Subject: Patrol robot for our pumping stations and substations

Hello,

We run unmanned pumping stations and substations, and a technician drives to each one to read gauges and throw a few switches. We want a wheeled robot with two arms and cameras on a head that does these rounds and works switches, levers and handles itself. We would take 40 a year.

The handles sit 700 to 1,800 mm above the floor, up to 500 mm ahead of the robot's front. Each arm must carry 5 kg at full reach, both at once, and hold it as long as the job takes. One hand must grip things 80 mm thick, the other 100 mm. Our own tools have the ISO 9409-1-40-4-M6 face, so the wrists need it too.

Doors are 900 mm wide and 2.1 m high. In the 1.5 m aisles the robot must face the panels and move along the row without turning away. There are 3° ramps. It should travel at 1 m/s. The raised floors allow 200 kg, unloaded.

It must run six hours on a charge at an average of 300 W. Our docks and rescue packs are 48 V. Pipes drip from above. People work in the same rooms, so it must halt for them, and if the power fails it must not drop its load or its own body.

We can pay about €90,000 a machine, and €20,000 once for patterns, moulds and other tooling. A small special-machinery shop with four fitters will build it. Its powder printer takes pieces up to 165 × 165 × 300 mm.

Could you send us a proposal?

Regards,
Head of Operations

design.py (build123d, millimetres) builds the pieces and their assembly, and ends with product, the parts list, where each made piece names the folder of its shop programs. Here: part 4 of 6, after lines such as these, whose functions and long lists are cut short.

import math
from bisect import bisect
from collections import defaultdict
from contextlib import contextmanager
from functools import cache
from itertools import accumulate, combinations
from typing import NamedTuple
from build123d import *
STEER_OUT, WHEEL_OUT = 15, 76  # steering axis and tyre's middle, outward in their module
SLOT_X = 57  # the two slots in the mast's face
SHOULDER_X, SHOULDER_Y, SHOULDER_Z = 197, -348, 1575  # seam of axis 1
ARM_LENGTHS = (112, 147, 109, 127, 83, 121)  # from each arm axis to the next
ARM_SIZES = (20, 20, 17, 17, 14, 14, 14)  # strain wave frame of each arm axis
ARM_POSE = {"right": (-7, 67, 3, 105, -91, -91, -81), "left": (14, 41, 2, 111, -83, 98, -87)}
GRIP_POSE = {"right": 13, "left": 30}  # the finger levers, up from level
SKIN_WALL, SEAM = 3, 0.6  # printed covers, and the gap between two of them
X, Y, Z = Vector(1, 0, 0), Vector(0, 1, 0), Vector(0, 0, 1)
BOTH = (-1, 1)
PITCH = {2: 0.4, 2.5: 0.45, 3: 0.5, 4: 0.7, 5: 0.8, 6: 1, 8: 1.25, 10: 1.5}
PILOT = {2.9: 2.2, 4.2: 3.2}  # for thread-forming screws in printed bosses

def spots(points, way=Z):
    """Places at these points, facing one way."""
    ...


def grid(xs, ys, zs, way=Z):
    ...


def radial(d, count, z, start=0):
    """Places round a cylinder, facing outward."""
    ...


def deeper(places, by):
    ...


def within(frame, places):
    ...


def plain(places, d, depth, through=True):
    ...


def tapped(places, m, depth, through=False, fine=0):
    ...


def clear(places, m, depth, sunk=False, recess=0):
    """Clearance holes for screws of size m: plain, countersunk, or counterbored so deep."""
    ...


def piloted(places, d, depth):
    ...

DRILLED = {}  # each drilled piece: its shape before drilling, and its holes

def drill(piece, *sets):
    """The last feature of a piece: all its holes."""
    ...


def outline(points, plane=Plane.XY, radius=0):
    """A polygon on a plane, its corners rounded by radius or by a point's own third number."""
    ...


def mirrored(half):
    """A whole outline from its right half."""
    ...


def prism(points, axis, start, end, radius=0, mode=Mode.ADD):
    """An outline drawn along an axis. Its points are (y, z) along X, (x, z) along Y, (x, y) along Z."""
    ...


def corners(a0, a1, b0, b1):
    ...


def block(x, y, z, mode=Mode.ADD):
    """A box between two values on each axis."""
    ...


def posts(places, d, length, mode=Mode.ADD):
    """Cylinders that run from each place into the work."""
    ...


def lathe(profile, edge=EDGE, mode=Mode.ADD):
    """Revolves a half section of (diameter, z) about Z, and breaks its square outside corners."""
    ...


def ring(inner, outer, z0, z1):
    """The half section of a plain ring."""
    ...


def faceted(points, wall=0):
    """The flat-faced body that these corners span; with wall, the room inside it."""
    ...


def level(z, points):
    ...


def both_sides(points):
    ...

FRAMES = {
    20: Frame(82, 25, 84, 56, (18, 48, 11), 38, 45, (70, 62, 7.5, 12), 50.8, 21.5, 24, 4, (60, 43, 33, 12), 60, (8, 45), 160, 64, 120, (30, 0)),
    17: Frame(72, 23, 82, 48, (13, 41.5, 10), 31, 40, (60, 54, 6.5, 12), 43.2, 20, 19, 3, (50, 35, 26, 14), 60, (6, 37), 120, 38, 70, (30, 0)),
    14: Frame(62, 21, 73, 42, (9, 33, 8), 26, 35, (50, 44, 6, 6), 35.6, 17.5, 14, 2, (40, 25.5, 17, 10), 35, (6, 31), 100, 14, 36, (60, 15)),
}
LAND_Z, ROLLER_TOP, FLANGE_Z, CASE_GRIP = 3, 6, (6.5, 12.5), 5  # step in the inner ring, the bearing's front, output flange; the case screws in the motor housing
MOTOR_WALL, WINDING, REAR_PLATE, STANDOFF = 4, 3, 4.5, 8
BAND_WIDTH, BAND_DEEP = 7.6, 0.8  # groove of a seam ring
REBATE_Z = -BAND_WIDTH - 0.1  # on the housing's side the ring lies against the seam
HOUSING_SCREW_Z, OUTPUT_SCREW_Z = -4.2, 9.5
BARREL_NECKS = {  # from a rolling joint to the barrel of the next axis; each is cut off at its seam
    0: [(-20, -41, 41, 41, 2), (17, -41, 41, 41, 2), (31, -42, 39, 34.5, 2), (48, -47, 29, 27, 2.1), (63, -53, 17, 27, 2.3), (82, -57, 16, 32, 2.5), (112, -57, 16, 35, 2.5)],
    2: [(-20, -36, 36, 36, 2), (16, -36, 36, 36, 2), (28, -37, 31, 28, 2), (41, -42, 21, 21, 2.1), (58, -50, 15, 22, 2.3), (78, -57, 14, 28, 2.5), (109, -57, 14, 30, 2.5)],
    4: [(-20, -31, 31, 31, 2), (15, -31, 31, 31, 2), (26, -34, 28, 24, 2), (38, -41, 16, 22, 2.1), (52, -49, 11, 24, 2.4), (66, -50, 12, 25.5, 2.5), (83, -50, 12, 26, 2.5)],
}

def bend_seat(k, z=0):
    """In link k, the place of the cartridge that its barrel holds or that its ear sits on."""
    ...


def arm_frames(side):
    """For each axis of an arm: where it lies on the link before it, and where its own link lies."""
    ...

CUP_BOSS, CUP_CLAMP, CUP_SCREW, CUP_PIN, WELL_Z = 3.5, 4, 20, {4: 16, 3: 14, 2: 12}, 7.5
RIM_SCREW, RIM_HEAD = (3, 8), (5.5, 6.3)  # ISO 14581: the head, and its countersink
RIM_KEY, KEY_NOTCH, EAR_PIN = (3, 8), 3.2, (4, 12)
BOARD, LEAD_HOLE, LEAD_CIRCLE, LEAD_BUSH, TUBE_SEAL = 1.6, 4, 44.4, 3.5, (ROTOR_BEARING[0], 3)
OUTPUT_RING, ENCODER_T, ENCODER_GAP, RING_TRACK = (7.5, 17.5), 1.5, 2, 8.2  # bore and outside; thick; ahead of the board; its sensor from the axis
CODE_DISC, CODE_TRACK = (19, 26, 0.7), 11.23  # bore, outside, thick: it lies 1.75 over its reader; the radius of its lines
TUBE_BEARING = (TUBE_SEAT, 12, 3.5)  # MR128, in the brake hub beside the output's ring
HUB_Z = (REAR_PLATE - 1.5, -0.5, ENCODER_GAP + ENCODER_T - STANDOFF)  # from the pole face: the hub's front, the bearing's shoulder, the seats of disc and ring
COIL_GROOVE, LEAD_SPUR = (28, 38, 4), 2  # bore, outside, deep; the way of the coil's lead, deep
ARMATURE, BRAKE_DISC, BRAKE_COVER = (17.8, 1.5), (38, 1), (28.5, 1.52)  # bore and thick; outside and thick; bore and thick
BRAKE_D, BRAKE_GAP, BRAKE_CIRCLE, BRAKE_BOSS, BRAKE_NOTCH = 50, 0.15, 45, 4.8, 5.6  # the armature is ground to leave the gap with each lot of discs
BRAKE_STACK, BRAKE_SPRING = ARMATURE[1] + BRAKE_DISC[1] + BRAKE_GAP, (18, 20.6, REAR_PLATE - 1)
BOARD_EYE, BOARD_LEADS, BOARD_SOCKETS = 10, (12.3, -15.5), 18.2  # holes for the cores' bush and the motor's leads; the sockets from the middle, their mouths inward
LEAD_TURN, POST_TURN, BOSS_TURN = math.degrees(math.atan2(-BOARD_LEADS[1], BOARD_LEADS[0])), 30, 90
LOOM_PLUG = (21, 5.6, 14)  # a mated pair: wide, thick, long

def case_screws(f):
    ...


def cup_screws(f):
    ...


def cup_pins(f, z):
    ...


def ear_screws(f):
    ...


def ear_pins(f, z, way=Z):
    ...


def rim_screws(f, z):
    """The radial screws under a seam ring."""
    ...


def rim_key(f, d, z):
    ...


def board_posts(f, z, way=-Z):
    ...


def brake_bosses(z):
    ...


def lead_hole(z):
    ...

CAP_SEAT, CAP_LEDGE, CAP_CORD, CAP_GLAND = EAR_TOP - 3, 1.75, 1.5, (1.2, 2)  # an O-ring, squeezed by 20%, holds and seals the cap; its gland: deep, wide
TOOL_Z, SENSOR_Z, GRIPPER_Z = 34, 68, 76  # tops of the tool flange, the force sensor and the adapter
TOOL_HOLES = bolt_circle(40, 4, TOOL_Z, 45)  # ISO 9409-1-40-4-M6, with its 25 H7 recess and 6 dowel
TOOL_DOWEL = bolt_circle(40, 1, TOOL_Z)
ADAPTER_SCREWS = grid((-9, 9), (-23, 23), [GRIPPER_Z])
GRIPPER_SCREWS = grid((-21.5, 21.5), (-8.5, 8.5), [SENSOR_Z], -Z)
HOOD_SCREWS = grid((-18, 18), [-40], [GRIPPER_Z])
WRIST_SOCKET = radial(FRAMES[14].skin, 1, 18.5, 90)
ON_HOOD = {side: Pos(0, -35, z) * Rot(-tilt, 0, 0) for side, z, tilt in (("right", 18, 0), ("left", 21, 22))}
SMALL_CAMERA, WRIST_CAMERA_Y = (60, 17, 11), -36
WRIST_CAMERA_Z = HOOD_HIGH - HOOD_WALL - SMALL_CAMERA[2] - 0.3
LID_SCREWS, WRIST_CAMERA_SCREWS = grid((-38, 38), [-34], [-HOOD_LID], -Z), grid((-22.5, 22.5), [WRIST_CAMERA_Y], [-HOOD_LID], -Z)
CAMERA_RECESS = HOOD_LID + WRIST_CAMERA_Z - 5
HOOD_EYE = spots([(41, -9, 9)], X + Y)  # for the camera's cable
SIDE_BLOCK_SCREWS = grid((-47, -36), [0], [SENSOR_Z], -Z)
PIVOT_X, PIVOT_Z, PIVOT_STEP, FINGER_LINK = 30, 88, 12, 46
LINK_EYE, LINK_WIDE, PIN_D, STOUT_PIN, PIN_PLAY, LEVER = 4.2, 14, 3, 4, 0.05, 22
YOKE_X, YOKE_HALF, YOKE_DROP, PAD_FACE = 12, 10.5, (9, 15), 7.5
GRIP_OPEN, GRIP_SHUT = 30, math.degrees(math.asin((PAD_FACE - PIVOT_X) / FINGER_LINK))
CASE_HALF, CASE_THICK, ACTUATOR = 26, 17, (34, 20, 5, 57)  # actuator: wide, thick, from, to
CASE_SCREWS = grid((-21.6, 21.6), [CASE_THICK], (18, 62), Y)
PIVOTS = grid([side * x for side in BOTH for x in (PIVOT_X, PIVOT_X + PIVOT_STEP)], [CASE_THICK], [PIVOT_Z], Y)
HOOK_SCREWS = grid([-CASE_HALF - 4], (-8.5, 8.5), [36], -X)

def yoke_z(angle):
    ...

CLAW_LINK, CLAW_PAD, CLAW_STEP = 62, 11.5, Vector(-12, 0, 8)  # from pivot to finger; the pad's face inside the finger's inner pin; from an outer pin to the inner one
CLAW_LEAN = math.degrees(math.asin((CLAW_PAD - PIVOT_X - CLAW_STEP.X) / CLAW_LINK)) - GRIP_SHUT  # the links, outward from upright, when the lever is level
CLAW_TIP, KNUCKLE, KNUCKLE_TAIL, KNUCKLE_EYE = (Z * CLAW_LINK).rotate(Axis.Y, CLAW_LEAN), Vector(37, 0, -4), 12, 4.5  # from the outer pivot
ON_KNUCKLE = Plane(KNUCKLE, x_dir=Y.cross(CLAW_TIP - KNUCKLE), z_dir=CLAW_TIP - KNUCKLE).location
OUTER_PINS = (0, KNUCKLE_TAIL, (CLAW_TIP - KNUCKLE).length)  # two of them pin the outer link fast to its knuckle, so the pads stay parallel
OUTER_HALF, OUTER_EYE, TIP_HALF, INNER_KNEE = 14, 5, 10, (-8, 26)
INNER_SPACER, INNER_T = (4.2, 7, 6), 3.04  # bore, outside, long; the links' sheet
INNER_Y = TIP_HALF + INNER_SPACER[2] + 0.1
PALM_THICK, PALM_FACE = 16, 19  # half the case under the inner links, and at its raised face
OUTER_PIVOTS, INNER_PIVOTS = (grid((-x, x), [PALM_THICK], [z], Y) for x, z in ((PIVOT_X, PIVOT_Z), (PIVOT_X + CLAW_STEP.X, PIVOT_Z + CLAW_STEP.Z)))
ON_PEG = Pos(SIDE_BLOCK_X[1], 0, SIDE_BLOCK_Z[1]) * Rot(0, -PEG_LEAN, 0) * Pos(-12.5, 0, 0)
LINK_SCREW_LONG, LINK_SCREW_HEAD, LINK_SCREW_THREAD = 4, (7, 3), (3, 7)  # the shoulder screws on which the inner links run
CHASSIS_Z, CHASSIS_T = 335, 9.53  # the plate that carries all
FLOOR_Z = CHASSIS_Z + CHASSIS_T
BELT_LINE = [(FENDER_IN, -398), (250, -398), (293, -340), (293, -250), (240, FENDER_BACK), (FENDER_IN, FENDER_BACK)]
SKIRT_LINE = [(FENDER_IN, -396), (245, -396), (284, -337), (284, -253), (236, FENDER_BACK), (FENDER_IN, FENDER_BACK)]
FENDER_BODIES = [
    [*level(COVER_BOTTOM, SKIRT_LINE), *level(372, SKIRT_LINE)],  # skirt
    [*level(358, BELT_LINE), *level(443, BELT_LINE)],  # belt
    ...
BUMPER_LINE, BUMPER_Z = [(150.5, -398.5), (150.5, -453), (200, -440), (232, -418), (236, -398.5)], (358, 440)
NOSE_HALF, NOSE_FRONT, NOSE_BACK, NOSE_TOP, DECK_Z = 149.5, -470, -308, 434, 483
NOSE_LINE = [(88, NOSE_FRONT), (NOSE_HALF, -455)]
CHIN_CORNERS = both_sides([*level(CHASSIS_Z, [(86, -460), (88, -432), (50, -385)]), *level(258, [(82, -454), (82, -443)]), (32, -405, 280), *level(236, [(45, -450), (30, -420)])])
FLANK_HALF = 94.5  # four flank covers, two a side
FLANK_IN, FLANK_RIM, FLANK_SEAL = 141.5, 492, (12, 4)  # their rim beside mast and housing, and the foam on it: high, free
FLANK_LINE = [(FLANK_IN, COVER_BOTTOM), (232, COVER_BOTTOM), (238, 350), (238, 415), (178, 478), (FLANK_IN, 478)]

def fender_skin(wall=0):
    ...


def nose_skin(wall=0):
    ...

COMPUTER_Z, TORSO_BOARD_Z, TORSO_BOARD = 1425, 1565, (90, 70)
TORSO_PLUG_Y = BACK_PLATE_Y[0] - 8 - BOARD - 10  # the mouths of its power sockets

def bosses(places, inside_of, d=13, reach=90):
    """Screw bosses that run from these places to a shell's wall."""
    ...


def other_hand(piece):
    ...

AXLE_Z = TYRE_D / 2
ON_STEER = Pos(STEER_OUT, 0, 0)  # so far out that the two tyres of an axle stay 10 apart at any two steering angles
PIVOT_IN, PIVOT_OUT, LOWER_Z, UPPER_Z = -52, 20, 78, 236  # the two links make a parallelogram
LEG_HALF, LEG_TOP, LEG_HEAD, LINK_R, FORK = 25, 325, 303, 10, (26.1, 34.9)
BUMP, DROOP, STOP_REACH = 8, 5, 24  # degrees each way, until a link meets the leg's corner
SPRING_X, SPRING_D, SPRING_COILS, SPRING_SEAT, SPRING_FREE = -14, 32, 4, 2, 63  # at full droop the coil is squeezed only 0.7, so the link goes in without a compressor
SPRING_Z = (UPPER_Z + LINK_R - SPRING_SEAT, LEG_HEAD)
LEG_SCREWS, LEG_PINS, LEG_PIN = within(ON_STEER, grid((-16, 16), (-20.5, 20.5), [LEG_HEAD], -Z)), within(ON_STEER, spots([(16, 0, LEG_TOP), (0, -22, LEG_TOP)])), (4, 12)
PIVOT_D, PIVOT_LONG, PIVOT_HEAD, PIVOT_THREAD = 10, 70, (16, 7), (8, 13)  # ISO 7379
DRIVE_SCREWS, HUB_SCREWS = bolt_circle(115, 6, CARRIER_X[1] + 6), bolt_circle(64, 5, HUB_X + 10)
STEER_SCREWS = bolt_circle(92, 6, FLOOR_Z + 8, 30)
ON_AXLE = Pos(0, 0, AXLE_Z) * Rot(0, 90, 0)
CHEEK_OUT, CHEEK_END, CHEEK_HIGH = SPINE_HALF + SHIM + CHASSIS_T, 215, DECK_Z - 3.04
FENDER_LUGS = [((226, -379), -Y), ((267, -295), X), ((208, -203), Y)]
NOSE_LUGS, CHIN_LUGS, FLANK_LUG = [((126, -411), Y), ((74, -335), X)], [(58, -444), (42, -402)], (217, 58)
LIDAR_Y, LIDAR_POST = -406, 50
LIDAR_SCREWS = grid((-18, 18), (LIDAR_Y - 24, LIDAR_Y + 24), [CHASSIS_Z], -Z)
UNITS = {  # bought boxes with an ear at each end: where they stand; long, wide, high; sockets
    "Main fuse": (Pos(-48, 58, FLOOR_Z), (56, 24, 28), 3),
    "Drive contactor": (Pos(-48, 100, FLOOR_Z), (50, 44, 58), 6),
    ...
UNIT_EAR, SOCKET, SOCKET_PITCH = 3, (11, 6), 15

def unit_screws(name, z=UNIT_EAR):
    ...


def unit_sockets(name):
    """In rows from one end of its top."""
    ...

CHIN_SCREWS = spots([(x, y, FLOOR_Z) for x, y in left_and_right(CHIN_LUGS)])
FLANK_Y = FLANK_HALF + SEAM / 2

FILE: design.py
# ---------------------------------------------------------------- base covers
BUMPER_SCREWS = grid((166, 214), [BELT_LINE[0][1] + SKIN_WALL], [sum(BUMPER_Z) / 2], Y)
LUG_HIGH, RIDGE_NOTCHES = 16, (-311, -279)


def lugs(table, inside_of):
    """Screw lugs that stand on the chassis plate and run into a cover's wall."""
    with BuildPart() as feet:
        for (x, y), toward in table:
            with BuildSketch(Plane((x, y, FLOOR_Z), x_dir=toward, z_dir=Z)):
                with Locations((14, 0)):
                    SlotCenterToCenter(28, 14)
            extrude(amount=LUG_HIGH + 4)
        add(inside_of, mode=Mode.INTERSECT)
    return feet.part


def on_floor(points):
    return spots([(x, y, FLOOR_Z) for x, y in points], -Z)


@cache
def make_left_fender():
    with BuildPart() as fender:
        add(fender_skin())
        add(fender_skin(SKIN_WALL), mode=Mode.SUBTRACT)
        add(faceted([*level(300, SKIRT_LINE), *level(350, SKIRT_LINE)], SKIN_WALL), mode=Mode.SUBTRACT)
        add(lugs(FENDER_LUGS, faceted(FENDER_BODIES[0], 1)))
        block((90, 147), (-410, -180), (320, 424), Mode.SUBTRACT)  # open toward the nose and the chassis
        block((90, 196), (-200, -180), (320, 410), Mode.SUBTRACT)
        block((90, 232), (-200, -180), (320, FLOOR_Z + 0.4), Mode.SUBTRACT)
        block((90, 113.6), (-CHEEK_END - 2.6, -180), (320, DECK_Z + 1), Mode.SUBTRACT)
        prism(corners(150, 215, -392, -386), "Z", 438, 445, 2.5, Mode.SUBTRACT)  # air slot
        prism(corners(-315, -275, 394, 400), "X", BELT_LINE[2][0] - 1.2, BELT_LINE[2][0] + 1, 2.5, Mode.SUBTRACT)  # the slot in its side
        with BuildPart(mode=Mode.SUBTRACT):  # two notches in the ridge's outer edge
            for y in RIDGE_NOTCHES:
                block((283, 300), (y - 3, y + 3), (444, 470))
            add(faceted(FENDER_BODIES[3], 1.6), mode=Mode.SUBTRACT)
        drill(fender, piloted(on_floor([at for at, _ in FENDER_LUGS]), 4.2, LUG_HIGH + 4), clear(BUMPER_SCREWS, 4.2, SKIN_WALL))
    return fender.part


@cache
def make_right_fender():
    return other_hand(make_left_fender())


@cache
def make_bumper():
    """About its own middle height, so that it turns over for the other side."""
    half = (BUMPER_Z[1] - BUMPER_Z[0]) / 2
    line = [(x, y if y < -400 else BELT_LINE[0][1]) for x, y in BUMPER_LINE]
    seats = within(Pos(0, -SKIN_WALL, -sum(BUMPER_Z) / 2), BUMPER_SCREWS)
    body = [*level(-half + 4, line), *level(half - 4, line), *(p for z in (-half, half) for p in level(z, [(x, y + 4 * (y < -400)) for x, y in line]))]
    with BuildPart() as bumper:
        add(faceted(body))
        add(faceted([(x, y + 10 * (y > -400), z) for x, y, z in body], SKIN_WALL), mode=Mode.SUBTRACT)
        add(bosses(seats, faceted([(x, y + 10 * (y > -400), z) for x, y, z in body], 1.5)))
        drill(bumper, plain(seats, PILOT[4.2], 14, False))
    return bumper.part


GUARD_D, GUARD_FOOT, GUARD_KNEE, GUARD_STAY_Y, GUARD_BEND = 7.938, (132, -414), (94, 498), -317, 12
GUARD_SOCKET = 14
SONAR_WAY = Vector(NOSE_LINE[1][1] - NOSE_LINE[0][1], NOSE_LINE[0][0] - NOSE_LINE[1][0]).normalized()
SONARS = [Plane((side * sum(x for x, _ in NOSE_LINE) / 2, sum(y for _, y in NOSE_LINE) / 2, 391), z_dir=(side * SONAR_WAY.X, SONAR_WAY.Y, 0)).location for side in BOTH]
BAR_SCREWS = grid((-74, 74), [NOSE_FRONT - 2], [414], -Y)
ON_BAR = Pos(0, NOSE_FRONT - 2, 393) * Rot(90, 0, 0)  # the safety edge in front, the charging block behind
DOCK_SCREWS = within(ON_BAR, grid((-58, 58), [0], [-2], -Z))
NOSE_TOP_SCREWS = grid((-70, 70), [-385], [NOSE_TOP])
STAY_X = GUARD_KNEE[0] - 9
HATCH, ON_RAMP = (140, 44, 1.5), Plane((0, -341, (NOSE_TOP + DECK_Z) / 2), x_dir=X, z_dir=(0, NOSE_TOP - DECK_Z, 34)).location  # the plate behind the lidar: wide, high, thick
HATCH_SCREWS = within(ON_RAMP, grid((-53, 53), [0], [HATCH[2]]))


@cache
def nose_footprint():
    with BuildPart() as footprint:
        prism(mirrored([(NOSE_HALF - 1, -450), (NOSE_HALF - 1, -400), (95, -400), (95, NOSE_BACK - 1)]), "Z", FLOOR_Z, 380)
    return footprint.part


@cache
def make_nose():
    feet = [((side * x, y), Vector(side * toward.X, toward.Y)) for (x, y), toward in NOSE_LUGS for side in BOTH]
    sockets = spots([(side * GUARD_FOOT[0], GUARD_FOOT[1], 441) for side in BOTH] + [(side * STAY_X, GUARD_STAY_Y, DECK_Z) for side in BOTH])
    lidar = spots([(0, LIDAR_Y, 445)])
    with BuildPart() as nose:
        add(nose_skin())
        add(nose_skin(2.5), mode=Mode.SUBTRACT)
        prism(mirrored([(86, -462), (NOSE_HALF - 3, -447), (NOSE_HALF - 3, -402), (93, -402), (93, -300)]), "Z", 340, 360, mode=Mode.SUBTRACT)
        block((-93, 93), (-330, -300), (340, 462), Mode.SUBTRACT)
        add(lugs(feet, nose_footprint()))
        posts(deeper(sockets, 0.5), 14, GUARD_SOCKET + 2)
        posts(deeper(BAR_SCREWS, 3), 10, 12)
        posts(deeper(HATCH_SCREWS, HATCH[2] + 1), 8, 11)
        extrude(outline(corners(-42, 42, -13, 13), Plane(ON_RAMP), 5), 4, both=True, mode=Mode.SUBTRACT)  # to the lidar's plug
        with BuildSketch(Plane.XY.offset(NOSE_TOP - 5)) as dish:  # round the lidar
            with Locations((0, LIDAR_Y)):
                Ellipse(63, 45)
        extrude(amount=4)
        with BuildSketch(Plane.XY.offset(NOSE_TOP - 3)):
            with Locations((0, LIDAR_Y)):
                Ellipse(60, 42)
        extrude(amount=15, mode=Mode.SUBTRACT)
        posts(lidar, 60, 25, Mode.SUBTRACT)
        for side in BOTH:  # the seams on both sides of the lidar
            block((side * 80, side * 81.2), (-397, -360), (NOSE_TOP - 0.8, NOSE_TOP + 1), Mode.SUBTRACT)
        drill(nose, plain(on_floor([at for at, _ in feet]), PILOT[4.2], 14, False), plain(sockets, GUARD_D + 0.2, GUARD_SOCKET), plain(SONARS, 30, 3), plain(deeper(BAR_SCREWS, 2), PILOT[4.2], 13),
              clear(NOSE_TOP_SCREWS, 4.2, 2.5), plain(deeper([ON_BAR], 2), 16, 3), plain([p * Rot(180, 0, 0) for p in DOCK_SCREWS], 9, 3),
              plain(deeper(HATCH_SCREWS, HATCH[2]), PILOT[2.9], 9, False))
    return nose.part


@cache
def make_nose_hatch():
    wide, high, thick = HATCH
    with BuildPart() as hatch:
        prism(corners(-wide / 2, wide / 2, -high / 2, high / 2), "Z", 0, thick, 4)
        drill(hatch, clear(within(ON_RAMP.inverse(), HATCH_SCREWS), 2.9, thick))
    return hatch.part


@cache
def make_nose_bar():
    with BuildPart() as bar:
        prism(mirrored([(68, 376), (82, 392), (82, 422)]), "Y", NOSE_FRONT - 2, NOSE_FRONT, 3)
        drill(bar, clear(BAR_SCREWS, 4.2, 2), plain([ON_BAR], 16, 2), clear(DOCK_SCREWS, 4, 2))
    return bar.part


@cache
def make_safety_edge():
    with BuildPart() as edge:
        add(faceted(both_sides([*((68, y, 0) for y in (-11, 11)), *((64, y, 13) for y in (-6, 6))])))
    return edge.part


def rod(points):
    """Round rod along a line of corners."""
    with BuildPart() as bar:
        with BuildLine() as path:
            FilletPolyline(*points, radius=GUARD_BEND) if len(points) > 2 else Line(*points)
        with BuildSketch(Plane(points[0], z_dir=Vector(points[1]) - Vector(points[0]))):
            Circle(GUARD_D / 2)
        sweep(path=path.line)
    return bar.part


GUARD_HOOP = [(x, GUARD_FOOT[1], z) for x, z in mirrored([(GUARD_FOOT[0], 441 - GUARD_SOCKET), (GUARD_FOOT[0], 450), GUARD_KNEE])]
GUARD_STAY = [(0, GUARD_STAY_Y, DECK_Z - GUARD_SOCKET), (0, GUARD_STAY_Y, GUARD_KNEE[1]), (0, GUARD_FOOT[1] + GUARD_D / 2, GUARD_KNEE[1])]


@cache
def make_guard_hoop():
    return rod(GUARD_HOOP)


@cache
def make_guard_stay():
    return rod(GUARD_STAY)


CHIN_CAMERA_AT, CHIN_WINDOW = (0, -442, 288), (64, 17)  # all its lenses lie close behind the window
CHIN_CAMERA_SCREWS = grid((-22.5, 22.5), [CHIN_CAMERA_AT[1] + 5], [CHIN_CAMERA_AT[2]], Y)


@cache
def make_chin():
    seats, z = deeper(CHIN_SCREWS, CHASSIS_T), CHIN_CAMERA_AT[2]
    with BuildPart() as chin:
        add(faceted(CHIN_CORNERS))
        add(faceted(CHIN_CORNERS, 2.5), mode=Mode.SUBTRACT)
        prism(corners(-48, 48, -455, -411), "Z", CHASSIS_Z - 5, CHASSIS_Z + 1, 3, Mode.SUBTRACT)
        prism(corners(-14, 14, -420, -394), "Z", CHASSIS_Z - 5, CHASSIS_Z + 1, 3, Mode.SUBTRACT)
        posts(seats, 11, 15)
        add(bosses(deeper(CHIN_CAMERA_SCREWS, -50), faceted(CHIN_CORNERS, 1), 12, 55))
        prism(corners(-CHIN_WINDOW[0] / 2, CHIN_WINDOW[0] / 2, z - CHIN_WINDOW[1] / 2, z + CHIN_WINDOW[1] / 2), "Y", -470, -448, 2, Mode.SUBTRACT)
        for side in BOTH:
            prism([(side * x, z) for x, z in [(36, 266), (39, 268), (52, 252), (49, 250)]], "Y", -470, -447, mode=Mode.SUBTRACT)
        drill(chin, plain(seats, PILOT[4.2], 12, False), clear(deeper(CHIN_CAMERA_SCREWS, -45), 3, 50, recess=45))
    return chin.part


@cache
def make_lidar_post():
    props = deeper(NOSE_TOP_SCREWS, 2.5)
    with BuildPart() as post:
        prism(corners(-24, 24, LIDAR_Y - 30, LIDAR_Y + 30), "Z", FLOOR_Z, FLOOR_Z + LIDAR_POST, 6)
        prism(corners(-13, 13, LIDAR_Y - 25, LIDAR_Y + 25), "Z", FLOOR_Z, FLOOR_Z + LIDAR_POST, 6, Mode.SUBTRACT)
        prism(corners(-8, 8, FLOOR_Z - 8, FLOOR_Z + 14), "Y", LIDAR_Y, LIDAR_Y + 31, 5, Mode.SUBTRACT)
        for seat in props:  # two arms that steady the nose's top
            x, y, z = seat.position
            block((math.copysign(23, x), x), (y - 4, y + 4), (FLOOR_Z + LIDAR_POST - 16, FLOOR_Z + LIDAR_POST - 1))
            posts([seat], 11, z - FLOOR_Z - LIDAR_POST + 16)
        drill(post, clear(deeper(LIDAR_SCREWS, CHASSIS_T), 3, LIDAR_POST), plain(props, PILOT[4.2], 14, False))
    return post.part


@cache
def make_lidar():
    with BuildPart() as lidar:
        prism(corners(-32.5, 32.5, -32.5, 32.5), "Z", 0, 33, 6)
        lathe([(0, 33), (58, 33), (58, 41), (52, 45), (0, 45)], 0)
        drill(lidar, tapped(grid((-18, 18), (-24, 24), [0], -Z), 3, 7))
    return lidar.part


@cache
def make_lidar_dome():
    with BuildPart() as dome:
        revolve(outline([(0, 45), (24, 45), (24, 71, 22), (0, 71)], Plane.XZ), Axis.Z)
    return dome.part


AERIAL_X, AERIAL_Y, AERIAL_Z, AERIAL_BOSS, LIGHT_BAR = 198, 19, 472, 37, (132, 14, 4)
FLANK_SLOPE = [Vector(x, 0, z) for x, z in FLANK_LINE[3:5]]
ON_SLOPE = Plane(FLANK_SLOPE[0], x_dir=Y, z_dir=Y.cross(FLANK_SLOPE[1] - FLANK_SLOPE[0])).location * Pos(0, 20, 0)
FLANK_STOP = ON_SLOPE * Pos(0, 38, 0)  # a stop button on the left side, within reach from the front
SIDE_DISC, ON_FLANK = (150, 12), Pos(FLANK_LINE[2][0], 0, 338) * Rot(0, 90, 0)  # across, thick
DISC_SCREWS = within(ON_FLANK, grid([-55], (-30, 30), [-2.5], -Z))


def light_line(grow=0):
    """The light bar's outline: both ends turn down."""
    x, y = LIGHT_BAR[0] / 2 + grow, LIGHT_BAR[1] / 2 + grow
    return mirrored([(x - 6, y), (x + 8, -8), (x + 8, -10 - y), (x - 2 - 2 * grow, -10 - y), (x - 12 - 2 * grow, -y)])


def aerial_seat(side):
    """At the front end of that side's rear flank."""
    return Pos(AERIAL_X, side * (AERIAL_Y - FLANK_Y), AERIAL_Z)


def flank(aerials=(), stop=False):
    """A side cover, about its own middle."""
    body = [(x, y, z) for x, z in FLANK_LINE for y in (-FLANK_HALF, FLANK_HALF)]
    seats = on_floor([(FLANK_LUG[0], side * FLANK_LUG[1]) for side in BOTH])
    with BuildPart() as cover:
        add(faceted(body))
        add(faceted(body, 2.5), mode=Mode.SUBTRACT)
        block((130, 150), (2.5 - FLANK_HALF, FLANK_HALF - 2.5), (320, FLANK_LINE[-1][1] - 2.5), Mode.SUBTRACT)
        block((130, 200), (-100, 100), (320, 420), Mode.SUBTRACT)
        block((130, 228), (-100, 100), (320, FLOOR_Z + 1), Mode.SUBTRACT)
        add(lugs([((FLANK_LUG[0], side * FLANK_LUG[1]), X) for side in BOTH], faceted(body, 1)))
        extrude(outline(light_line(0.2), Plane(ON_SLOPE * Pos(0, 0, -1)), 2), 2, mode=Mode.SUBTRACT)
        block((FLANK_IN, FLANK_IN + 2.5), (-FLANK_HALF, FLANK_HALF), (FLANK_LINE[-1][1] - 1, FLANK_RIM))
        if aerials:
            posts(aerials, 28, AERIAL_BOSS)
        drill(cover, plain(seats, PILOT[4.2], 14, False), plain([ON_SLOPE * Pos(55, 0, 0)], 5, 3), plain(aerials, 16.2, AERIAL_BOSS),
              plain([FLANK_STOP] * stop, 22.4, 2.5), clear(DISC_SCREWS, 4.2, 2.5))
    return cover.part


@cache
def make_flank():
    return flank()


@cache
def make_stop_flank():
    return flank(stop=True)


@cache
def make_left_aerial_flank():
    return flank([aerial_seat(1)])


@cache
def make_right_aerial_flank():
    return flank([aerial_seat(-1)])


@cache
def make_flank_seal():
    with BuildPart() as seal:
        block((FLANK_IN - FLANK_SEAL[1], FLANK_IN), (-FLANK_Y, FLANK_Y), (FLANK_RIM - FLANK_SEAL[0], FLANK_RIM))
    return seal.part


@cache
def make_light_bar():
    with BuildPart() as bar:
        prism(light_line(), "Z", -1, LIGHT_BAR[2] - 1, 2)
    return bar.part


@cache
def make_side_disc():
    """The round cover that hangs on each flank; z = 0 is the flank's face."""
    d, thick = SIDE_DISC
    with BuildPart() as disc:
        lathe([(0, 3), (d - 44, 3), (d - 30, thick - 2.5), (d - 12, thick - 2.5), (d - 5, 0), (d, 0), (d - 8, thick), (d - 32, thick), (d - 46, 5.5), (0, 5.5)], 0)
        posts(seats := deeper(within(ON_FLANK.inverse(), DISC_SCREWS), 2.5), 10, thick - 2)
        drill(disc, plain(seats, PILOT[4.2], 8, False))
    return disc.part


@cache
def make_aerial():
    with BuildPart() as aerial:
        lathe([(0, -44), (16, -44), (16, 0), (22, 0), (22, 6), (25, 8), (25, 56), (23.5, 57), (23.5, 60), (25, 61), (25, 96), (24, 97), (24, 190), (27, 191), (27, 208), (23, 210), (0, 210)], 0)
        for z in (16, 26, 36, 68, 78, 88):  # grip rings
            lathe(ring(23.8, 26, z, z + 2), 0, Mode.SUBTRACT)
    return aerial.part


# ================================================================ how it goes together
PLACES, BODIES = defaultdict(list), defaultdict(list, base=[])
JOINS, JOINTS, LOOPS, COUPLES, STOPS, DRIVES, TOOLS, SPRINGS, BENDS, CABLES, ORDER = ([] for _ in range(11))
OPEN = [ORDER]  # the steps of the groups that are being built
HERE = Pos()


def point(frame, at=(0, 0, 0)):
    return [round(v, 9) for v in (frame * Pos(*at)).position]


def way(frame, direction=Z):
    return [round(v, 12) for v in (frame * Pos(*direction)).position - frame.position]


def copy(name, place, body):
    PLACES[name].append(place)
    BODIES[body].append(label := f"{name}-{len(PLACES[name])}")
    return label


def step(copies, frame=HERE, side=Z, travel=90, **words):
    """One step of the order: from that side of the frame, unless it is the first or has a way of its own."""
    comes = not words and any("put" in s for s in OPEN[-1])
    OPEN[-1].append({"put": list(copies), **({"from": way(frame, side), "travel": travel} if comes else {}), **words})


def fit(name, place, body, side=Z, travel=90, **joined):
    """Puts one piece in, from that side of its own frame; press=, glue= and the like name what holds it."""
    label = copy(name, place, body)
    step([label], place, side, travel)
    JOINS.extend([label, other, how] for how, other in joined.items())
    return label


def fit_unit(parts, place, side=Z, travel=90):
    """Puts in the parts of one bought unit: (name, body) each."""
    labels = [copy(name, place, body) for name, body in parts]
    step(labels, place, side, travel)
    return labels


def screws(kind, m, length, places, body, path=None):
    name = f"{kind} screw {'' if kind == 'Tapping' else 'M'}{m}x{length}"
    batches = defaultdict(list)
    for place in places:
        batches[tuple(round(v, 3) + 0 for v in way(place))].append((copy(name, place, body), place))
    for batch in batches.values():
        step([label for label, _ in batch], batch[0][1], Z, length + 12, **({"path": path} if path else {}))


@contextmanager
def group(name, frame=HERE, side=Z, travel=110, **words):
    """What is built aside, and then put in from that side."""
    OPEN.append([])
    yield
    steps = OPEN.pop()
    OPEN[-1].append({"group": name, "steps": steps})
    step(["@" + name], frame, side, travel, **words)


def hinge(name, on, moves, frame, axis=Z, limits=None, **words):
    JOINTS.append({"name": name, "type": "hinge", "on": on, "moves": moves, "at": point(frame), "axis": way(frame, axis), **({"range": list(limits)} if limits else {}), **words})


def cable(d, *stretches, finish="black rubber"):
    """A cable through (body, frame, points) stretches."""
    given = [(body, Vector(point(frame, p))) for body, frame, points in stretches for p in points]
    marks = given[:1]
    for (before, a), (body, b) in zip(given, given[1:]):
        if (b - a).length > 60:  # a long stretch is straight between its bends
            ease = (b - a).normalized() * min(25, (b - a).length / 4)
            marks += [(before, a + ease), (body, b - ease)]
        marks.append((body, b))
    line = [p for _, p in marks]
    runs = [(b - a).normalized() for a, b in zip(line, line[1:])]
    heads = [(a + b).normalized() for a, b in zip(runs[:1] + runs, runs + runs[-1:])]
    CABLES.append({"d": d, "finish": finish, "through": [[body, [round(v, 3) for v in p], [round(v, 4) for v in h]] for (body, p), h in zip(marks, heads)]})


ARM_RANGES, ARM_SPEEDS = (178, 130, 178, 135, 178, 128, 360), (120, 120, 150, 150, 180, 180, 180)
# An arm's loom is four loose cores, which twist freely in the tubes: plus and minus (1.5 mm2, ETFE), the CAN pair and the wrist camera's coax.
CORES, CORE_PITCH, SERVICE_LOOP = ((2.2, "red rubber"), (2.2, "black rubber"), (2, "green rubber"), (1.8, "grey rubber")), 2.3, 10

def fit_key(size, frame, z, body, seat):
    f, (d, long) = FRAMES[size], RIM_KEY
    fit(f"Dowel {d}x{long}", frame * deeper(rim_key(f, f.skin - 2 * BAND_DEEP, z), long + 0.1)[0], body, Z, 15, press=seat)


def fasten_seam(size, frame, z, body):
    """The screws, and the ring that covers them."""
    screws("Sunk", *RIM_SCREW, within(frame, rim_screws(FRAMES[size], z)), body)
    step([copy(f"Seam ring {size}", frame * Pos(0, 0, z if z > 0 else REBATE_Z + BAND_WIDTH / 2), body)], in_place="opened")


def fit_brake(name, size, fixed, housing, rotor, link, shaft):
    """Rear plate, brake and hub. The brake is drawn open, as it runs."""
    f = FRAMES[size]
    pole = fixed * Pos(0, 0, f.brake_z)
    with group(name + " rear", fixed, -Z):
        plate = fit(f"Rear plate {size}", fixed, housing)
        fit("Lead bush", pole * Pos(lead_hole(LEAD_SPUR)[0].position), housing, Z, 10, glue=plate)
        fit("Brake coil", pole * Pos(0, 0, COIL_GROOVE[2]) * Rot(180, 0, 0), housing, Z, 15, glue=plate)
    fit(f"Brake spring {f.brake}", pole, housing, -Z, 20)  # drawn as the room that it takes
    fit("Brake armature", pole, housing, -Z, 20)
    fit("Brake disc", pole * Pos(0, 0, BRAKE_GAP / 2 - BRAKE_STACK), rotor, -Z, 20)
    with group(name + " hub", fixed, -Z, 20):
        hub = fit("Brake hub", pole, rotor, press=shaft)
        outer, _ = fit_unit([("Tube bearing outer ring", rotor), ("Tube bearing inner ring", link)], pole * Pos(0, 0, HUB_Z[1] - TUBE_BEARING[2]), -Z, 15)
        JOINS.append([outer, hub, "glue"])
        fit("Code disc", pole * Pos(0, 0, HUB_Z[2] - CODE_DISC[2]), rotor, -Z, 15, glue=hub)
    fit("Brake cover", pole * Pos(0, 0, -BRAKE_STACK), housing, -Z, 20)
    screws("Button", 2.5, 5, within(pole, brake_bosses(-BRAKE_STACK - BRAKE_COVER[1])), housing)
    step([copy("Board standoff", pole * p, housing) for p in board_posts(f, 0)], fixed, -Z)


def fit_cartridge(name, size, fixed, turned, housing, link):
    """One arm joint, built on the bench. fixed, turned: its frame on the housing and on the link that it moves."""
    f, rotor = FRAMES[size], name + " rotor"
    at = lambda z, frame=fixed: frame * Pos(0, 0, z)

    def rotor_bearing(z, side):
        outer, inner = fit_unit([("Rotor bearing outer ring", housing), ("Rotor bearing inner ring", rotor)], at(z), side)
        JOINS.append([inner, shaft, "press"])
        return outer

    with group(name, fixed):
        can = fit(f"Motor housing {size}", fixed, housing)
        stator = fit(f"Stator {size}", fixed, housing, -Z, glue=can)
        with group(rotor, fixed, -Z):
            shaft = fit(f"Rotor shaft {size}", fixed, rotor)
            magnets = fit(f"Magnet rotor {size}", at(f.stack_z - f.motor[3]), rotor, -Z, glue=shaft)
            JOINS.append([rotor_bearing(f.motor_z - MOTOR_WALL, Z), can, "glue"])
            rotor_bearing(f.rear_z - 1, -Z)
        fit_brake(name, size, fixed, housing, rotor, link, shaft)
        wave = fit(f"Wave generator {size}", fixed, rotor, glue=shaft)
        fit("Tube seal", at(f.spline_z + 1.5), rotor, press=wave)
        fit(f"Circular spline {size}", fixed, housing)
        with group(name + " cup", fixed):
            cup = fit(f"Flexspline {size}", turned, link)
            fit(f"Cup clamp {size}", turned, link, -Z, glue=cup)  # tacked, so that the screws find it
        with group(name + " case", fixed):
            fit_key(size, fixed, HOUSING_SCREW_Z, housing, fit(f"Gear housing {size}", fixed, housing))
        step([copy(f"Output bearing outer ring {size}", fixed, housing), copy(f"Output bearing inner ring {size}", turned, link)], fixed)
        screws("Sunk", 3, f.case_screw, within(fixed, case_screws(f)), housing)
        flange = fit(f"Output flange {size}", turned, link)
        tube = fit(f"Cable tube {size}", turned, link, glue=flange)
        for place in cup_pins(f, f.roller_z - CUP_BOSS):
            fit(f"Dowel {f.cup_pin}x{CUP_PIN[f.cup_pin]}", turned * place, link, Z, 30, press=flange)
        screws("Cap", 3, CUP_SCREW, within(turned, cup_screws(f)), link)
        fit("Output encoder ring", at(f.board_z + ENCODER_GAP, turned), link, -Z, glue=tube)
        board = fit(f"Joint board {size}", at(f.board_z) * Rot(180, 0, 0), housing)
        fit("Eye bush", at(f.board_z), housing, -Z, 10, glue=board)
        screws("Cap", 2.5, 6, within(fixed, board_posts(f, f.board_z - BOARD)), housing)
    fasten_seam(size, fixed, HOUSING_SCREW_Z, housing)
    hinge(rotor, housing, rotor, fixed)
    COUPLES.append({"follows": rotor, "drive": name, "ratio": -f.ratio, "between": [wave, cup], "unit": True})
    back, hole, (x, y) = f.board_z - BOARD, LEAD_CIRCLE / 2, BOARD_LEADS
    out = lambda r, z: tuple(radial(2 * r, 1, z, LEAD_TURN)[0].position)
    winding = [out(f.motor[0] / 2 - 2.5, f.rear_z + 2.7)] * (f.motor[0] < LEAD_CIRCLE)
    cable(2.4, (housing, fixed, [*winding, out(hole, f.rear_z + 1.6), out(hole, f.rear_z - 1), out(hole, f.brake_z - 1), (x, -y, f.board_z), (x, -y - 0.5, back - 1), (8, 10.5, back - 3), (2, 13.5, back - 1)]), finish="red rubber")
    cable(1.2, (housing, fixed, [out(COIL_GROOVE[1] / 2 - 0.5, f.brake_z + 1.2), out(hole - 1.9, f.brake_z), out(hole - 1.9, f.brake_z - 4), (x + 1.3, -y, f.board_z), (x + 1.3, -y, back - 1), (9, 11.5, back - 3.5), (5, 13.5, back - 1)]), finish="blue rubber")
    cable(1.5, (housing, fixed, [(24, 0, back - 4.5), (19, 7, back - 4), (12, 8.5, back - 3), (9, 3.5, back - 1.5), (14.5, 0, back - 1)]), finish="grey rubber")  # the board's tap on the loom
    return [stator, magnets], flange


def fit_pin(kind, d, length, frame, face, body, seat):
    """Pressed in from -y, until its head or its leading end is at y = -face."""
    return fit(f"{kind} {d}x{length}", frame * Pos(0, -face, 0) * Rot(90, 0, 0), body, press=seat)


def link_finger(bodies, hand, pivots, tips, yoke_pin, grip):
    """The joints of one parallelogram: its crank, its second link and its finger."""
    crank, link, finger = bodies
    hinge(crank, hand, crank, pivots[0], Y)
    hinge(link, hand, link, pivots[1], Y)
    hinge(finger, crank, finger, tips[0], Y)
    LOOPS.extend([{"between": [finger, link], "at": point(tips[1]), "axis": way(tips[1], Y)},
                  {"between": [crank, grip], "type": "slot", "at": point(yoke_pin), "axis": way(yoke_pin, Y), "along": way(pivots[0], X)}])


def fit_grip_drive(side, foot, hand):
    """Actuator and yoke."""
    grip, angle = f"{side} grip", GRIP_POSE[side]
    frame = foot * Pos(0, 0, yoke_z(angle))
    case, rod = copy("Grip actuator", foot, hand), copy("Grip rod", frame * Pos(0, 0, -YOKE_DROP[1]), grip)
    step([case, rod])
    yoke = fit("Yoke", frame, grip)
    screws("Sunk", 3, 12, [frame * Pos(0, 0, -YOKE_DROP[0])], grip)
    travel = [round(yoke_z(a) - yoke_z(angle), 3) for a in (GRIP_SHUT, GRIP_OPEN)]
    JOINTS.append({"name": grip, "type": "slide", "on": hand, "moves": grip, "at": point(frame), "axis": way(foot), "range": travel})
    STOPS.extend({"joint": grip, "at": end, "between": [rod, case]} for end in travel)
    # At each pad 98 N at the least on the right, and 75 on the left. The actuator's screw locks itself, which counts as its brake
    DRIVES.append({"joint": grip, "by": [case, rod], "rated": 500, "peak": 700, "speed": 16, "brake": True})
    return yoke


def fit_right_gripper(foot, hand):
    front, angle = fit("Gripper front", foot, hand), GRIP_POSE["right"]
    with group("right fingers", foot, Y):
        yoke = fit_grip_drive("right", foot, hand)
        for n, half in enumerate((foot, foot * Rot(0, 0, 180)), 1):
            crank, link, finger = bodies = [f"right {part} {n}" for part in ("crank", "finger link", "finger")]
            inner, outer = pivots = [half * Pos(x, 0, PIVOT_Z) * Rot(0, angle, 0) for x in (PIVOT_X, PIVOT_X + PIVOT_STEP)]
            tips, yoke_pin = [pivot * Pos(0, 0, FINGER_LINK) * Rot(0, -angle, 0) for pivot in pivots], half * Pos(YOKE_X, 0, yoke_z(angle))
            with group(finger, half, X):
                blade = fit("Finger", tips[0], finger)
                fit("Finger pad", tips[0], finger, -X, glue=blade)
                fit("Finger crank", inner, crank, -Z)
                fit("Finger link", outer, link, -Z)
                for tip in tips:
                    fit_pin("Headed pin", PIN_D, 20, tip * Rot(0, 0, 180 * (n - 1)), YOKE_HALF, finger, blade)
            fit_pin("Dowel", STOUT_PIN, 20, yoke_pin, -10, "right grip", yoke)
            link_finger(bodies, hand, pivots, tips, yoke_pin, "right grip")
    fit("Gripper back", foot, hand, Y)
    screws("Cap", 3, 20, within(foot, deeper(CASE_SCREWS, 4)), hand)
    for place in deeper(PIVOTS, CASE_THICK):
        fit_pin("Headed pin", PIN_D, 30, foot * Pos(place.position), CASE_THICK, hand, front)
    fit("Switch hook", foot, hand, -X)
    screws("Cap", 3, 8, within(foot, HOOK_SCREWS), hand)
    TOOLS.append({"on": front, "at": point(foot, (0, 0, PIVOT_Z + FINGER_LINK + 12)), "payload_kg": 5})


def fit_left_gripper(foot, hand):
    front, angle, fingers = fit("Palm front", foot, hand), GRIP_POSE["left"], []
    with group("left fingers", foot, Y):
        yoke = fit_grip_drive("left", foot, hand)
        for n, half in enumerate((foot, foot * Rot(0, 0, 180)), 1):
            crank, link, finger = bodies = [f"left {part} {n}" for part in ("crank", "finger link", "finger")]
            outer, inner = pivots = [half * Pos(PIVOT_X, 0, PIVOT_Z) * Pos(CLAW_STEP * k) * Rot(0, angle, 0) for k in (0, 1)]
            tips, yoke_pin = [pivot * Pos(CLAW_TIP) * Rot(0, -angle, 0) for pivot in pivots], half * Pos(YOKE_X, 0, yoke_z(angle))
            with group(finger, half, X):
                fork = fit("Outer link", outer * ON_KNUCKLE, crank)
                knuckle = fit("Knuckle", outer, crank, -X)
                for z in OUTER_PINS[:2]:
                    JOINS.append([fit_pin("Dowel", STOUT_PIN, 28, outer * ON_KNUCKLE * Pos(0, 0, z), -OUTER_HALF, crank, fork), knuckle, "press"])
                blade = fit("Fingertip", tips[1], finger)
                fit("Finger pad", tips[1] * Pos(PAD_FACE - CLAW_PAD, 0, 2), finger, -X, glue=blade)
                fit_pin("Dowel", STOUT_PIN, 28, tips[0], -OUTER_HALF, crank, fork)
            fit_pin("Dowel", STOUT_PIN, 20, yoke_pin, -10, "left grip", yoke)
            link_finger(bodies, hand, pivots, tips, yoke_pin, "left grip")
            fingers.append((link, inner * Rot(0, CLAW_LEAN, 0), tips[1]))
    fit("Palm back", foot, hand, Y)
    screws("Cap", 3, 20, within(foot, deeper(CASE_SCREWS, 4)), hand)
    for place in deeper(OUTER_PIVOTS, PALM_THICK):
        fit_pin("Headed pin", STOUT_PIN, 30, foot * Pos(place.position), PALM_THICK, hand, front)
    for link, pivot, tip in fingers:
        plates, spacers = ([place * Pos(0, side * y, 0) for side in BOTH] for place, y in ((pivot, INNER_Y + INNER_T / 2), (tip, INNER_Y)))
        with group(link, pivot, -Y):
            pin = fit_pin("Dowel", STOUT_PIN, 40, tip, -20, link, fit("Inner link", plates[0], link))
            fit("Link spacer", spacers[0] * Rot(-90, 0, 0), link)
        fit("Link spacer", spacers[1] * Rot(90, 0, 0), link, -Z)
        fit("Inner link", plates[1], link, Y, press=pin)
    for turn in (0, 180):
        for place in deeper(INNER_PIVOTS, PALM_THICK):
            fit("Link screw", foot * Pos(place.position) * Rot(0, 0, turn) * Rot(90, 0, 0) * Pos(0, 0, PALM_THICK + LINK_SCREW_LONG), hand, Z, 20)
    TOOLS.append({"on": front, "at": point(foot, (0, 0, PIVOT_Z + CLAW_LINK + 12)), "payload_kg": 5})


def fit_gripper(side, tool, hand):
    """Force sensor, camera and gripper on a tool flange."""
    foot, hood = tool * Pos(0, 0, GRIPPER_Z), tool * ON_HOOD[side]
    fit("Force sensor", tool, hand)
    screws("Cap", 6, 16, within(tool, deeper(TOOL_HOLES, -7)), hand)
    step([copy("Seam ring 14", tool * Pos(0, 0, TOOL_Z + 3 + BAND_WIDTH / 2), hand)], in_place="opened")
    with group(f"{side} gripper", tool):
        (fit_left_gripper if side == "left" else fit_right_gripper)(foot, hand)
        fit(f"{side.title()} adapter", tool, hand, -Z)
        screws("Cap", 3, 10, within(tool, deeper(GRIPPER_SCREWS, 4)), hand)
        if side == "left":
            with group("side block", foot, Y):
                fit("Side peg", foot * ON_PEG, hand, press=fit("Side block", foot, hand))
            screws("Cap", 3, 20, within(tool, deeper(SIDE_BLOCK_SCREWS, 4)), hand)
        with group(f"{side} camera", tool, -Z):
            fit("Hood lid", hood, hand)
            fit_depth_camera("Small", hood * Pos(0, WRIST_CAMERA_Y, WRIST_CAMERA_Z), hand, Z)
            screws("Cap", 3, 10, within(hood, deeper(WRIST_CAMERA_SCREWS, CAMERA_RECESS)), hand)
            step([copy(f"{side.title()} camera hood", tool, hand)], hood)
            screws("Tapping", 2.9, 9.5, within(hood, LID_SCREWS), hand)
        screws("Tapping", 2.9, 22, within(tool, HOOD_SCREWS), hand)
    screws("Cap", 4, 10, within(tool, deeper(ADAPTER_SCREWS, 5)), hand)
    cable(4, (hand, tool, [(0, 45, 40), (0, 45, 56), (0, 62, 66), (0, 92, 40), (0, 96, 4), (0, 72, -16), (14, 46, -6), (38, 18, 16), (52, -14, 28)]),
          (hand, hood * HOOD_EYE[0], [(0, 0, 10), (0, 0, 0), (0, 0, -10)]), (hand, hood, [(14, -22, 11), (0, WRIST_CAMERA_Y, WRIST_CAMERA_Z)]))
    from_loom = lambda x: (hand, tool * loom_plug(6), [(x, 0, LOOM_PLUG[2] / 2), (x, 1, LOOM_PLUG[2] / 2 + 3)])
    cable(3, from_loom(-2), (hand, tool, [(0, -2, 24), (0, -1, 30), (0, 0, GRIPPER_Z + ACTUATOR[2])]))
    cable(3, from_loom(1), (hand, tool, [(1, 1, 24), (2, 1, 28), (4, 1, TOOL_Z + 8), (6, 1, TOOL_Z + 14)]))


LINK_NAMES = ("Shoulder link", "Upper arm", "Elbow link", "Forearm", "Wrist link", "Hand link", "Tool flange")


def loom_plug(k):
    """Where the loom parts in link k; z points on toward the hand."""
    if k % 2:
        return Plane((15, 0, ARM_LENGTHS[k] + FRAMES[ARM_SIZES[k + 1]].board_z - BOARD - 9), x_dir=Y, z_dir=-X).location
    return Plane((-13, 0, 31), x_dir=Y, z_dir=Z - X).location if k < 6 else Plane((-11.5, 0, 18), x_dir=Y, z_dir=X).location


def lay_loom(side, frames, seats, bodies):
    """The four cores, from the torso to the tool flange. Each cartridge has its own length of them, which is threaded bare on the bench and then gets a half of a plug at each end: no plug passes a tube.
    In each link they make a turn of slack, so that the next cartridge is plugged outside and then slid in."""
    hand, half = 1 if side == "left" else -1, LOOM_PLUG[2] / 2
    turn = [(math.cos(t), math.sin(t)) for t in map(math.radians, range(0, 361, 60))]
    for n, (d, finish) in enumerate(CORES):
        a, b, flat = CORE_PITCH * (n % 2 - 0.5), CORE_PITCH * (n // 2 - 0.5), CORE_PITCH * (n - 1.5)  # two by two in a tube; side by side behind a board
        start = [*plug("Vision computer"), (hand * 12, -312, 1500)] if n == 3 else [(hand * (34, 34, 38)[n], TORSO_PLUG_Y + 3 * (n == 2), TORSO_BOARD_Z + (7.5, 2.5, -7)[n]), (hand * 32, -300, SHOULDER_Z + flat)]
        run = [("carriage", HERE, [*start, (hand * 34, -334, SHOULDER_Z + flat), (hand * SLOT_X, SHOULDER_Y, SHOULDER_Z + flat)]), ("carriage", seats[0][0], [(14, flat, -100), (27, flat, -86)])]
        for k, ((_, link), (fixed, turned)) in enumerate(zip(frames, seats)):
            f = FRAMES[ARM_SIZES[k]]
            back, body, pair = f.board_z - BOARD, bodies[k + 1], link * loom_plug(k)
            behind = [(22, flat, back - 4.5), (9 + a, flat, back - 4), (2 + a, b, back - 1)] if k % 2 or k == 0 else [(2.5 + a, (b + flat) / 2, back - 6), (a, b, back)]
            run += [(bodies[k], fixed, [*behind, (a, b, back + 4), (a, b, back + 10), (a, b, back + 24), (a, b, -20)]), (body, turned, [(a, b, -4), (a, b, 3), (a, b, 7)])]
            if k % 2:
                slot, middle = f.seam + 15.5 + a, f.bore / 2 + 12
                run.append((body, link, [(slot - 2, b, 3), (slot, b, 12), (slot, b, f.bore / 2 - 2), *((f.seam + 9 + flat / 2 - 3 * up, SERVICE_LOOP * across, middle + SERVICE_LOOP * up) for across, up in turn)]))
            elif k < 6:
                run.append((body, link, [(a, b + 2, 15), *((flat + 2, SERVICE_LOOP * across, 27 + SERVICE_LOOP * up) for across, up in turn[:5])]))
            else:
                run.append((body, link, [(a, b - 4, 15), (-2 + a, b - 14, 18 + a), (-13, b - 17, 18 + a), (-20.5, b - 11.5, 18 + a)]))
            cable(d, *run, (body, pair, [(flat, 0, -half - 2.5), (flat, 0, -half)]), finish=finish)
            run = [(body, pair, [(flat, 0, half), (flat, 0, half + 1.5)])]
            if k in BARREL_NECKS:
                x, z = f.seam + back - 4.5, ARM_LENGTHS[k] - f.bore / 2
                run.append((body, link, [(x + 14, flat, z - 12), (x + 2, flat, z + 2)]))
    cable(d, *run, (bodies[7], frames[6][1], [(0, 11, 18.5), (0, 25, 18.5)]), finish=finish)  # the coax goes on to the wrist socket


def fit_arm(side, shoulder):
    """An arm from the first motor, which sits in the torso, to its gripper."""
    frames = arm_frames(side)
    bodies = ["carriage", *(f"{side} link {k}" for k in range(1, 8))]
    seats = [(before * bend_seat(k), link * bend_seat(k)) if k % 2 else (before, link) for k, (before, link) in enumerate(frames)]
    for k, (before, link) in enumerate(frames):
        size, name, body = ARM_SIZES[k], f"{side} A{k + 1}", bodies[k + 1]
        f, (fixed, turned) = FRAMES[size], seats[k]
        motor, flange = fit_cartridge(name, size, fixed, turned, bodies[k], body) if k else shoulder
        for place in ear_pins(f, FLANGE_Z[0] + 0.5) * (k % 2):
            fit(f"Dowel {EAR_PIN[0]}x{EAR_PIN[1]}", turned * place, body, Z, 15, press=flange)
        if k % 2:
            shell = fit(LINK_NAMES[k], link, body, X)
            step([copy("Loom plug", link * loom_plug(k), body)], link)
            screws("Cap", 4, 10, within(turned, ear_screws(f)), body)
            with group(name + " cap", turned, Z, 20):
                cap = fit(f"Ear cap {size}", turned, body)
                fit(f"Cap ring {size}", turned * Pos(0, 0, CAP_SEAT + CAP_GLAND[1] / 2), body, -Z, 10, press=cap)
            JOINS.append([BODIES[body][-1], shell, "press"])
        else:
            step([copy("Loom plug", link * loom_plug(k), body)], link)
            with group(body, link, Z, 90):
                fit_key(size, turned, OUTPUT_SCREW_Z, body, shell := fit(LINK_NAMES[k], link, body))
            fasten_seam(size, turned, OUTPUT_SCREW_Z, body)
        hinge(name, bodies[k], body, fixed, Z, (-ARM_RANGES[k] - ARM_POSE[side][k], ARM_RANGES[k] - ARM_POSE[side][k]))
        DRIVES.append({"joint": name, "by": motor, "rated": f.rated, "peak": f.peak, "speed": ARM_SPEEDS[k], "brake": True})
    tool = frames[6][1]
    lay_loom(side, frames, seats, bodies)
    fit("Pin 6x12", tool * TOOL_DOWEL[0] * Pos(0, 0, -7), bodies[7], glue=shell)
    fit("Wrist plug", tool * WRIST_SOCKET[0], bodies[7], glue=shell)  # the socket is bonded in; its plug pulls off
    fit_gripper(side, tool, bodies[7])


def threads(piece):
    """The tapped holes of a bought unit."""
    return [{"male": False, "d": h.d, "pitch": PITCH[h.d], "from": point(h.place), "to": point(h.place, (0, 0, -h.depth))} for h in DRILLED[piece][1] if h.kind == "tap"]


def copies_of(name, piece):
    return [place * piece for place in PLACES[name]]


def standoffs(m, length, places, body):
    for place in places:
        fit(f"Standoff M{m}x{length}", place, body, Z, 20)


FREE_SOCKETS = {name: unit_sockets(name) for name in UNITS}


def fit_box(name, body="base"):
    fit(name, UNITS[name][0], body, Z, 40)
    screws("Cap", 4, 8, unit_screws(name), body)


def plug(name):
    """Where a lead leaves a box: the next of its sockets."""
    place = UNITS[name][0] * FREE_SOCKETS[name].pop(0)
    return [point(place, (0, 0, rise)) for rise in (-SOCKET[1], 12)]


def fit_corner(name, frame):
    """Steering unit, leg, suspension and wheel drive."""
    leg, lower, upper, carrier, wheel = (f"{name} {part}" for part in ("leg", "lower link", "upper link", "carrier", "wheel"))
    steering = fit_unit([("Steering unit", "base"), ("Steering output", leg)], axis := frame * ON_STEER)
    screws("Cap", 5, 16, within(axis, STEER_SCREWS), "base")
    with group(leg, frame, -Z):
        upright = fit("Leg", frame, leg)
        for place in deeper(LEG_PINS, 7):
            fit(f"Dowel {LEG_PIN[0]}x{LEG_PIN[1]}", frame * place, leg, Z, 15, press=upright)
    screws("Cap", 5, 30, within(frame, LEG_SCREWS), leg)
    seats = [frame * Pos(SPRING_X, 0, z) for z in SPRING_Z]
    damper, spring = fit("Road damper", seats[1], leg, -Z, 20, glue=upright), fit(f"{name.split()[0].title()} spring", seats[0], leg, -Z, 62)
    inward, links = 1 if frame.position.Y * way(frame, Y)[1] < 0 else -1, {}

    def pivot(x, z, body):
        """Its head looks toward the robot's nearer end."""
        head = frame * Pos(x, -inward * PIVOT_LONG / 2, z) * Rot(90 * inward, 0, 0)
        fit("Pivot screw", head, body)
        fit("Pivot nut", head * Pos(0, 0, -PIVOT_LONG) * Rot(180, 0, 0), body, Z, 20)

    for body, z in ((upper, UPPER_Z), (lower, LOWER_Z)):
        with group(body, frame, path=[way(frame, Z * -2.2), way(frame, X * 80)]) if body == upper else group(body, frame, X, 80):
            links[body] = fit("Wishbone", frame * Pos(PIVOT_IN, 0, z), body)
            for x in (PIVOT_IN, PIVOT_OUT):
                for side in BOTH:
                    fit("Pivot bush", frame * Pos(x, side * FORK[0], z) * Rot(-90 * side, 0, 0), body, -Z, 12, press=links[body])
        pivot(PIVOT_IN, z, leg)
    with group(carrier, frame, X):
        fit("Hub carrier", frame, carrier)
        drive = fit_unit([("Wheel drive", carrier), ("Wheel hub", wheel)], frame * ON_AXLE)
        screws("Cap", 5, 20, within(frame * ON_AXLE, DRIVE_SCREWS), carrier)
    for z in (LOWER_Z, UPPER_Z):
        pivot(PIVOT_OUT, z, carrier)
    hinge(f"{name} steer", "base", leg, axis, Z, (-100, 100))
    hinge(f"{name} spring", leg, upper, frame * Pos(PIVOT_IN, 0, UPPER_Z), -Y, (-DROOP, BUMP))
    hinge(lower, leg, lower, frame * Pos(PIVOT_IN, 0, LOWER_Z), -Y)
    hinge(carrier, upper, carrier, frame * Pos(PIVOT_OUT, 0, UPPER_Z), -Y)
    hinge(wheel, carrier, wheel, Pos(point(frame, (WHEEL_OUT, 0, AXLE_Z))), X)
    LOOPS.append({"between": [carrier, lower], "at": point(frame, (PIVOT_OUT, 0, LOWER_Z)), "axis": way(frame, Y)})
    STOPS.extend({"joint": f"{name} spring", "at": end, "between": [links[body], upright]} for end, body in ((-DROOP, upper), (BUMP, lower)))
    SPRINGS.append({"copy": spring, "from": [leg, point(seats[1])], "to": [upper, point(seats[0])]})
    BENDS.append([damper, links[upper]])
    DRIVES.extend([{"joint": f"{name} steer", "by": steering, "rated": 30, "peak": 70, "speed": 90, "brake": False}, {"joint": wheel, "by": drive, "rated": 20, "peak": 45, "speed": 460, "brake": True}])
    cable(7, (carrier, frame, [(-14, 37, 158), (-16, 56, 185)]), (leg, axis, [(-22, 58, 262), (-8, 54, 290), (-1, 42, LEG_TOP - 18), (0, 21, LEG_TOP - 13.5), (0, 5.5, LEG_TOP - 7), (0, -0.5, LEG_TOP + 8), (0, 0, 400)]),
          ("base", axis, [(0, 0, 470), (0, 18 * inward, 484), (-4, 46 * inward, 462), (-18, 60 * inward, 410), (-35, 120 * inward, 400)]), ("base", HERE, to_bus(frame.position, 0)))
    cable(6, ("base", axis, [(-10, 39 * inward, 390), (-24, 70 * inward, 390), (-39, 120 * inward, 390)]), ("base", HERE, to_bus(frame.position, 10)))


def to_bus(start, drop):
    """From a corner through a window of the chassis cheek to the bus terminals."""
    side, end = math.copysign(1, start.X), math.copysign(1, start.Y)
    way_in = [(side * 128, 70 * end, 402 - drop), (side * 124, 20, 402 - drop), (side * 106, 45, 404 - drop)] if end < 0 else [(side * 106, 150, 404 - drop)]
    return [*way_in, (side * 76, 60 if end < 0 else 170, 432 - drop / 2), *plug("Bus terminals")[::-1]]
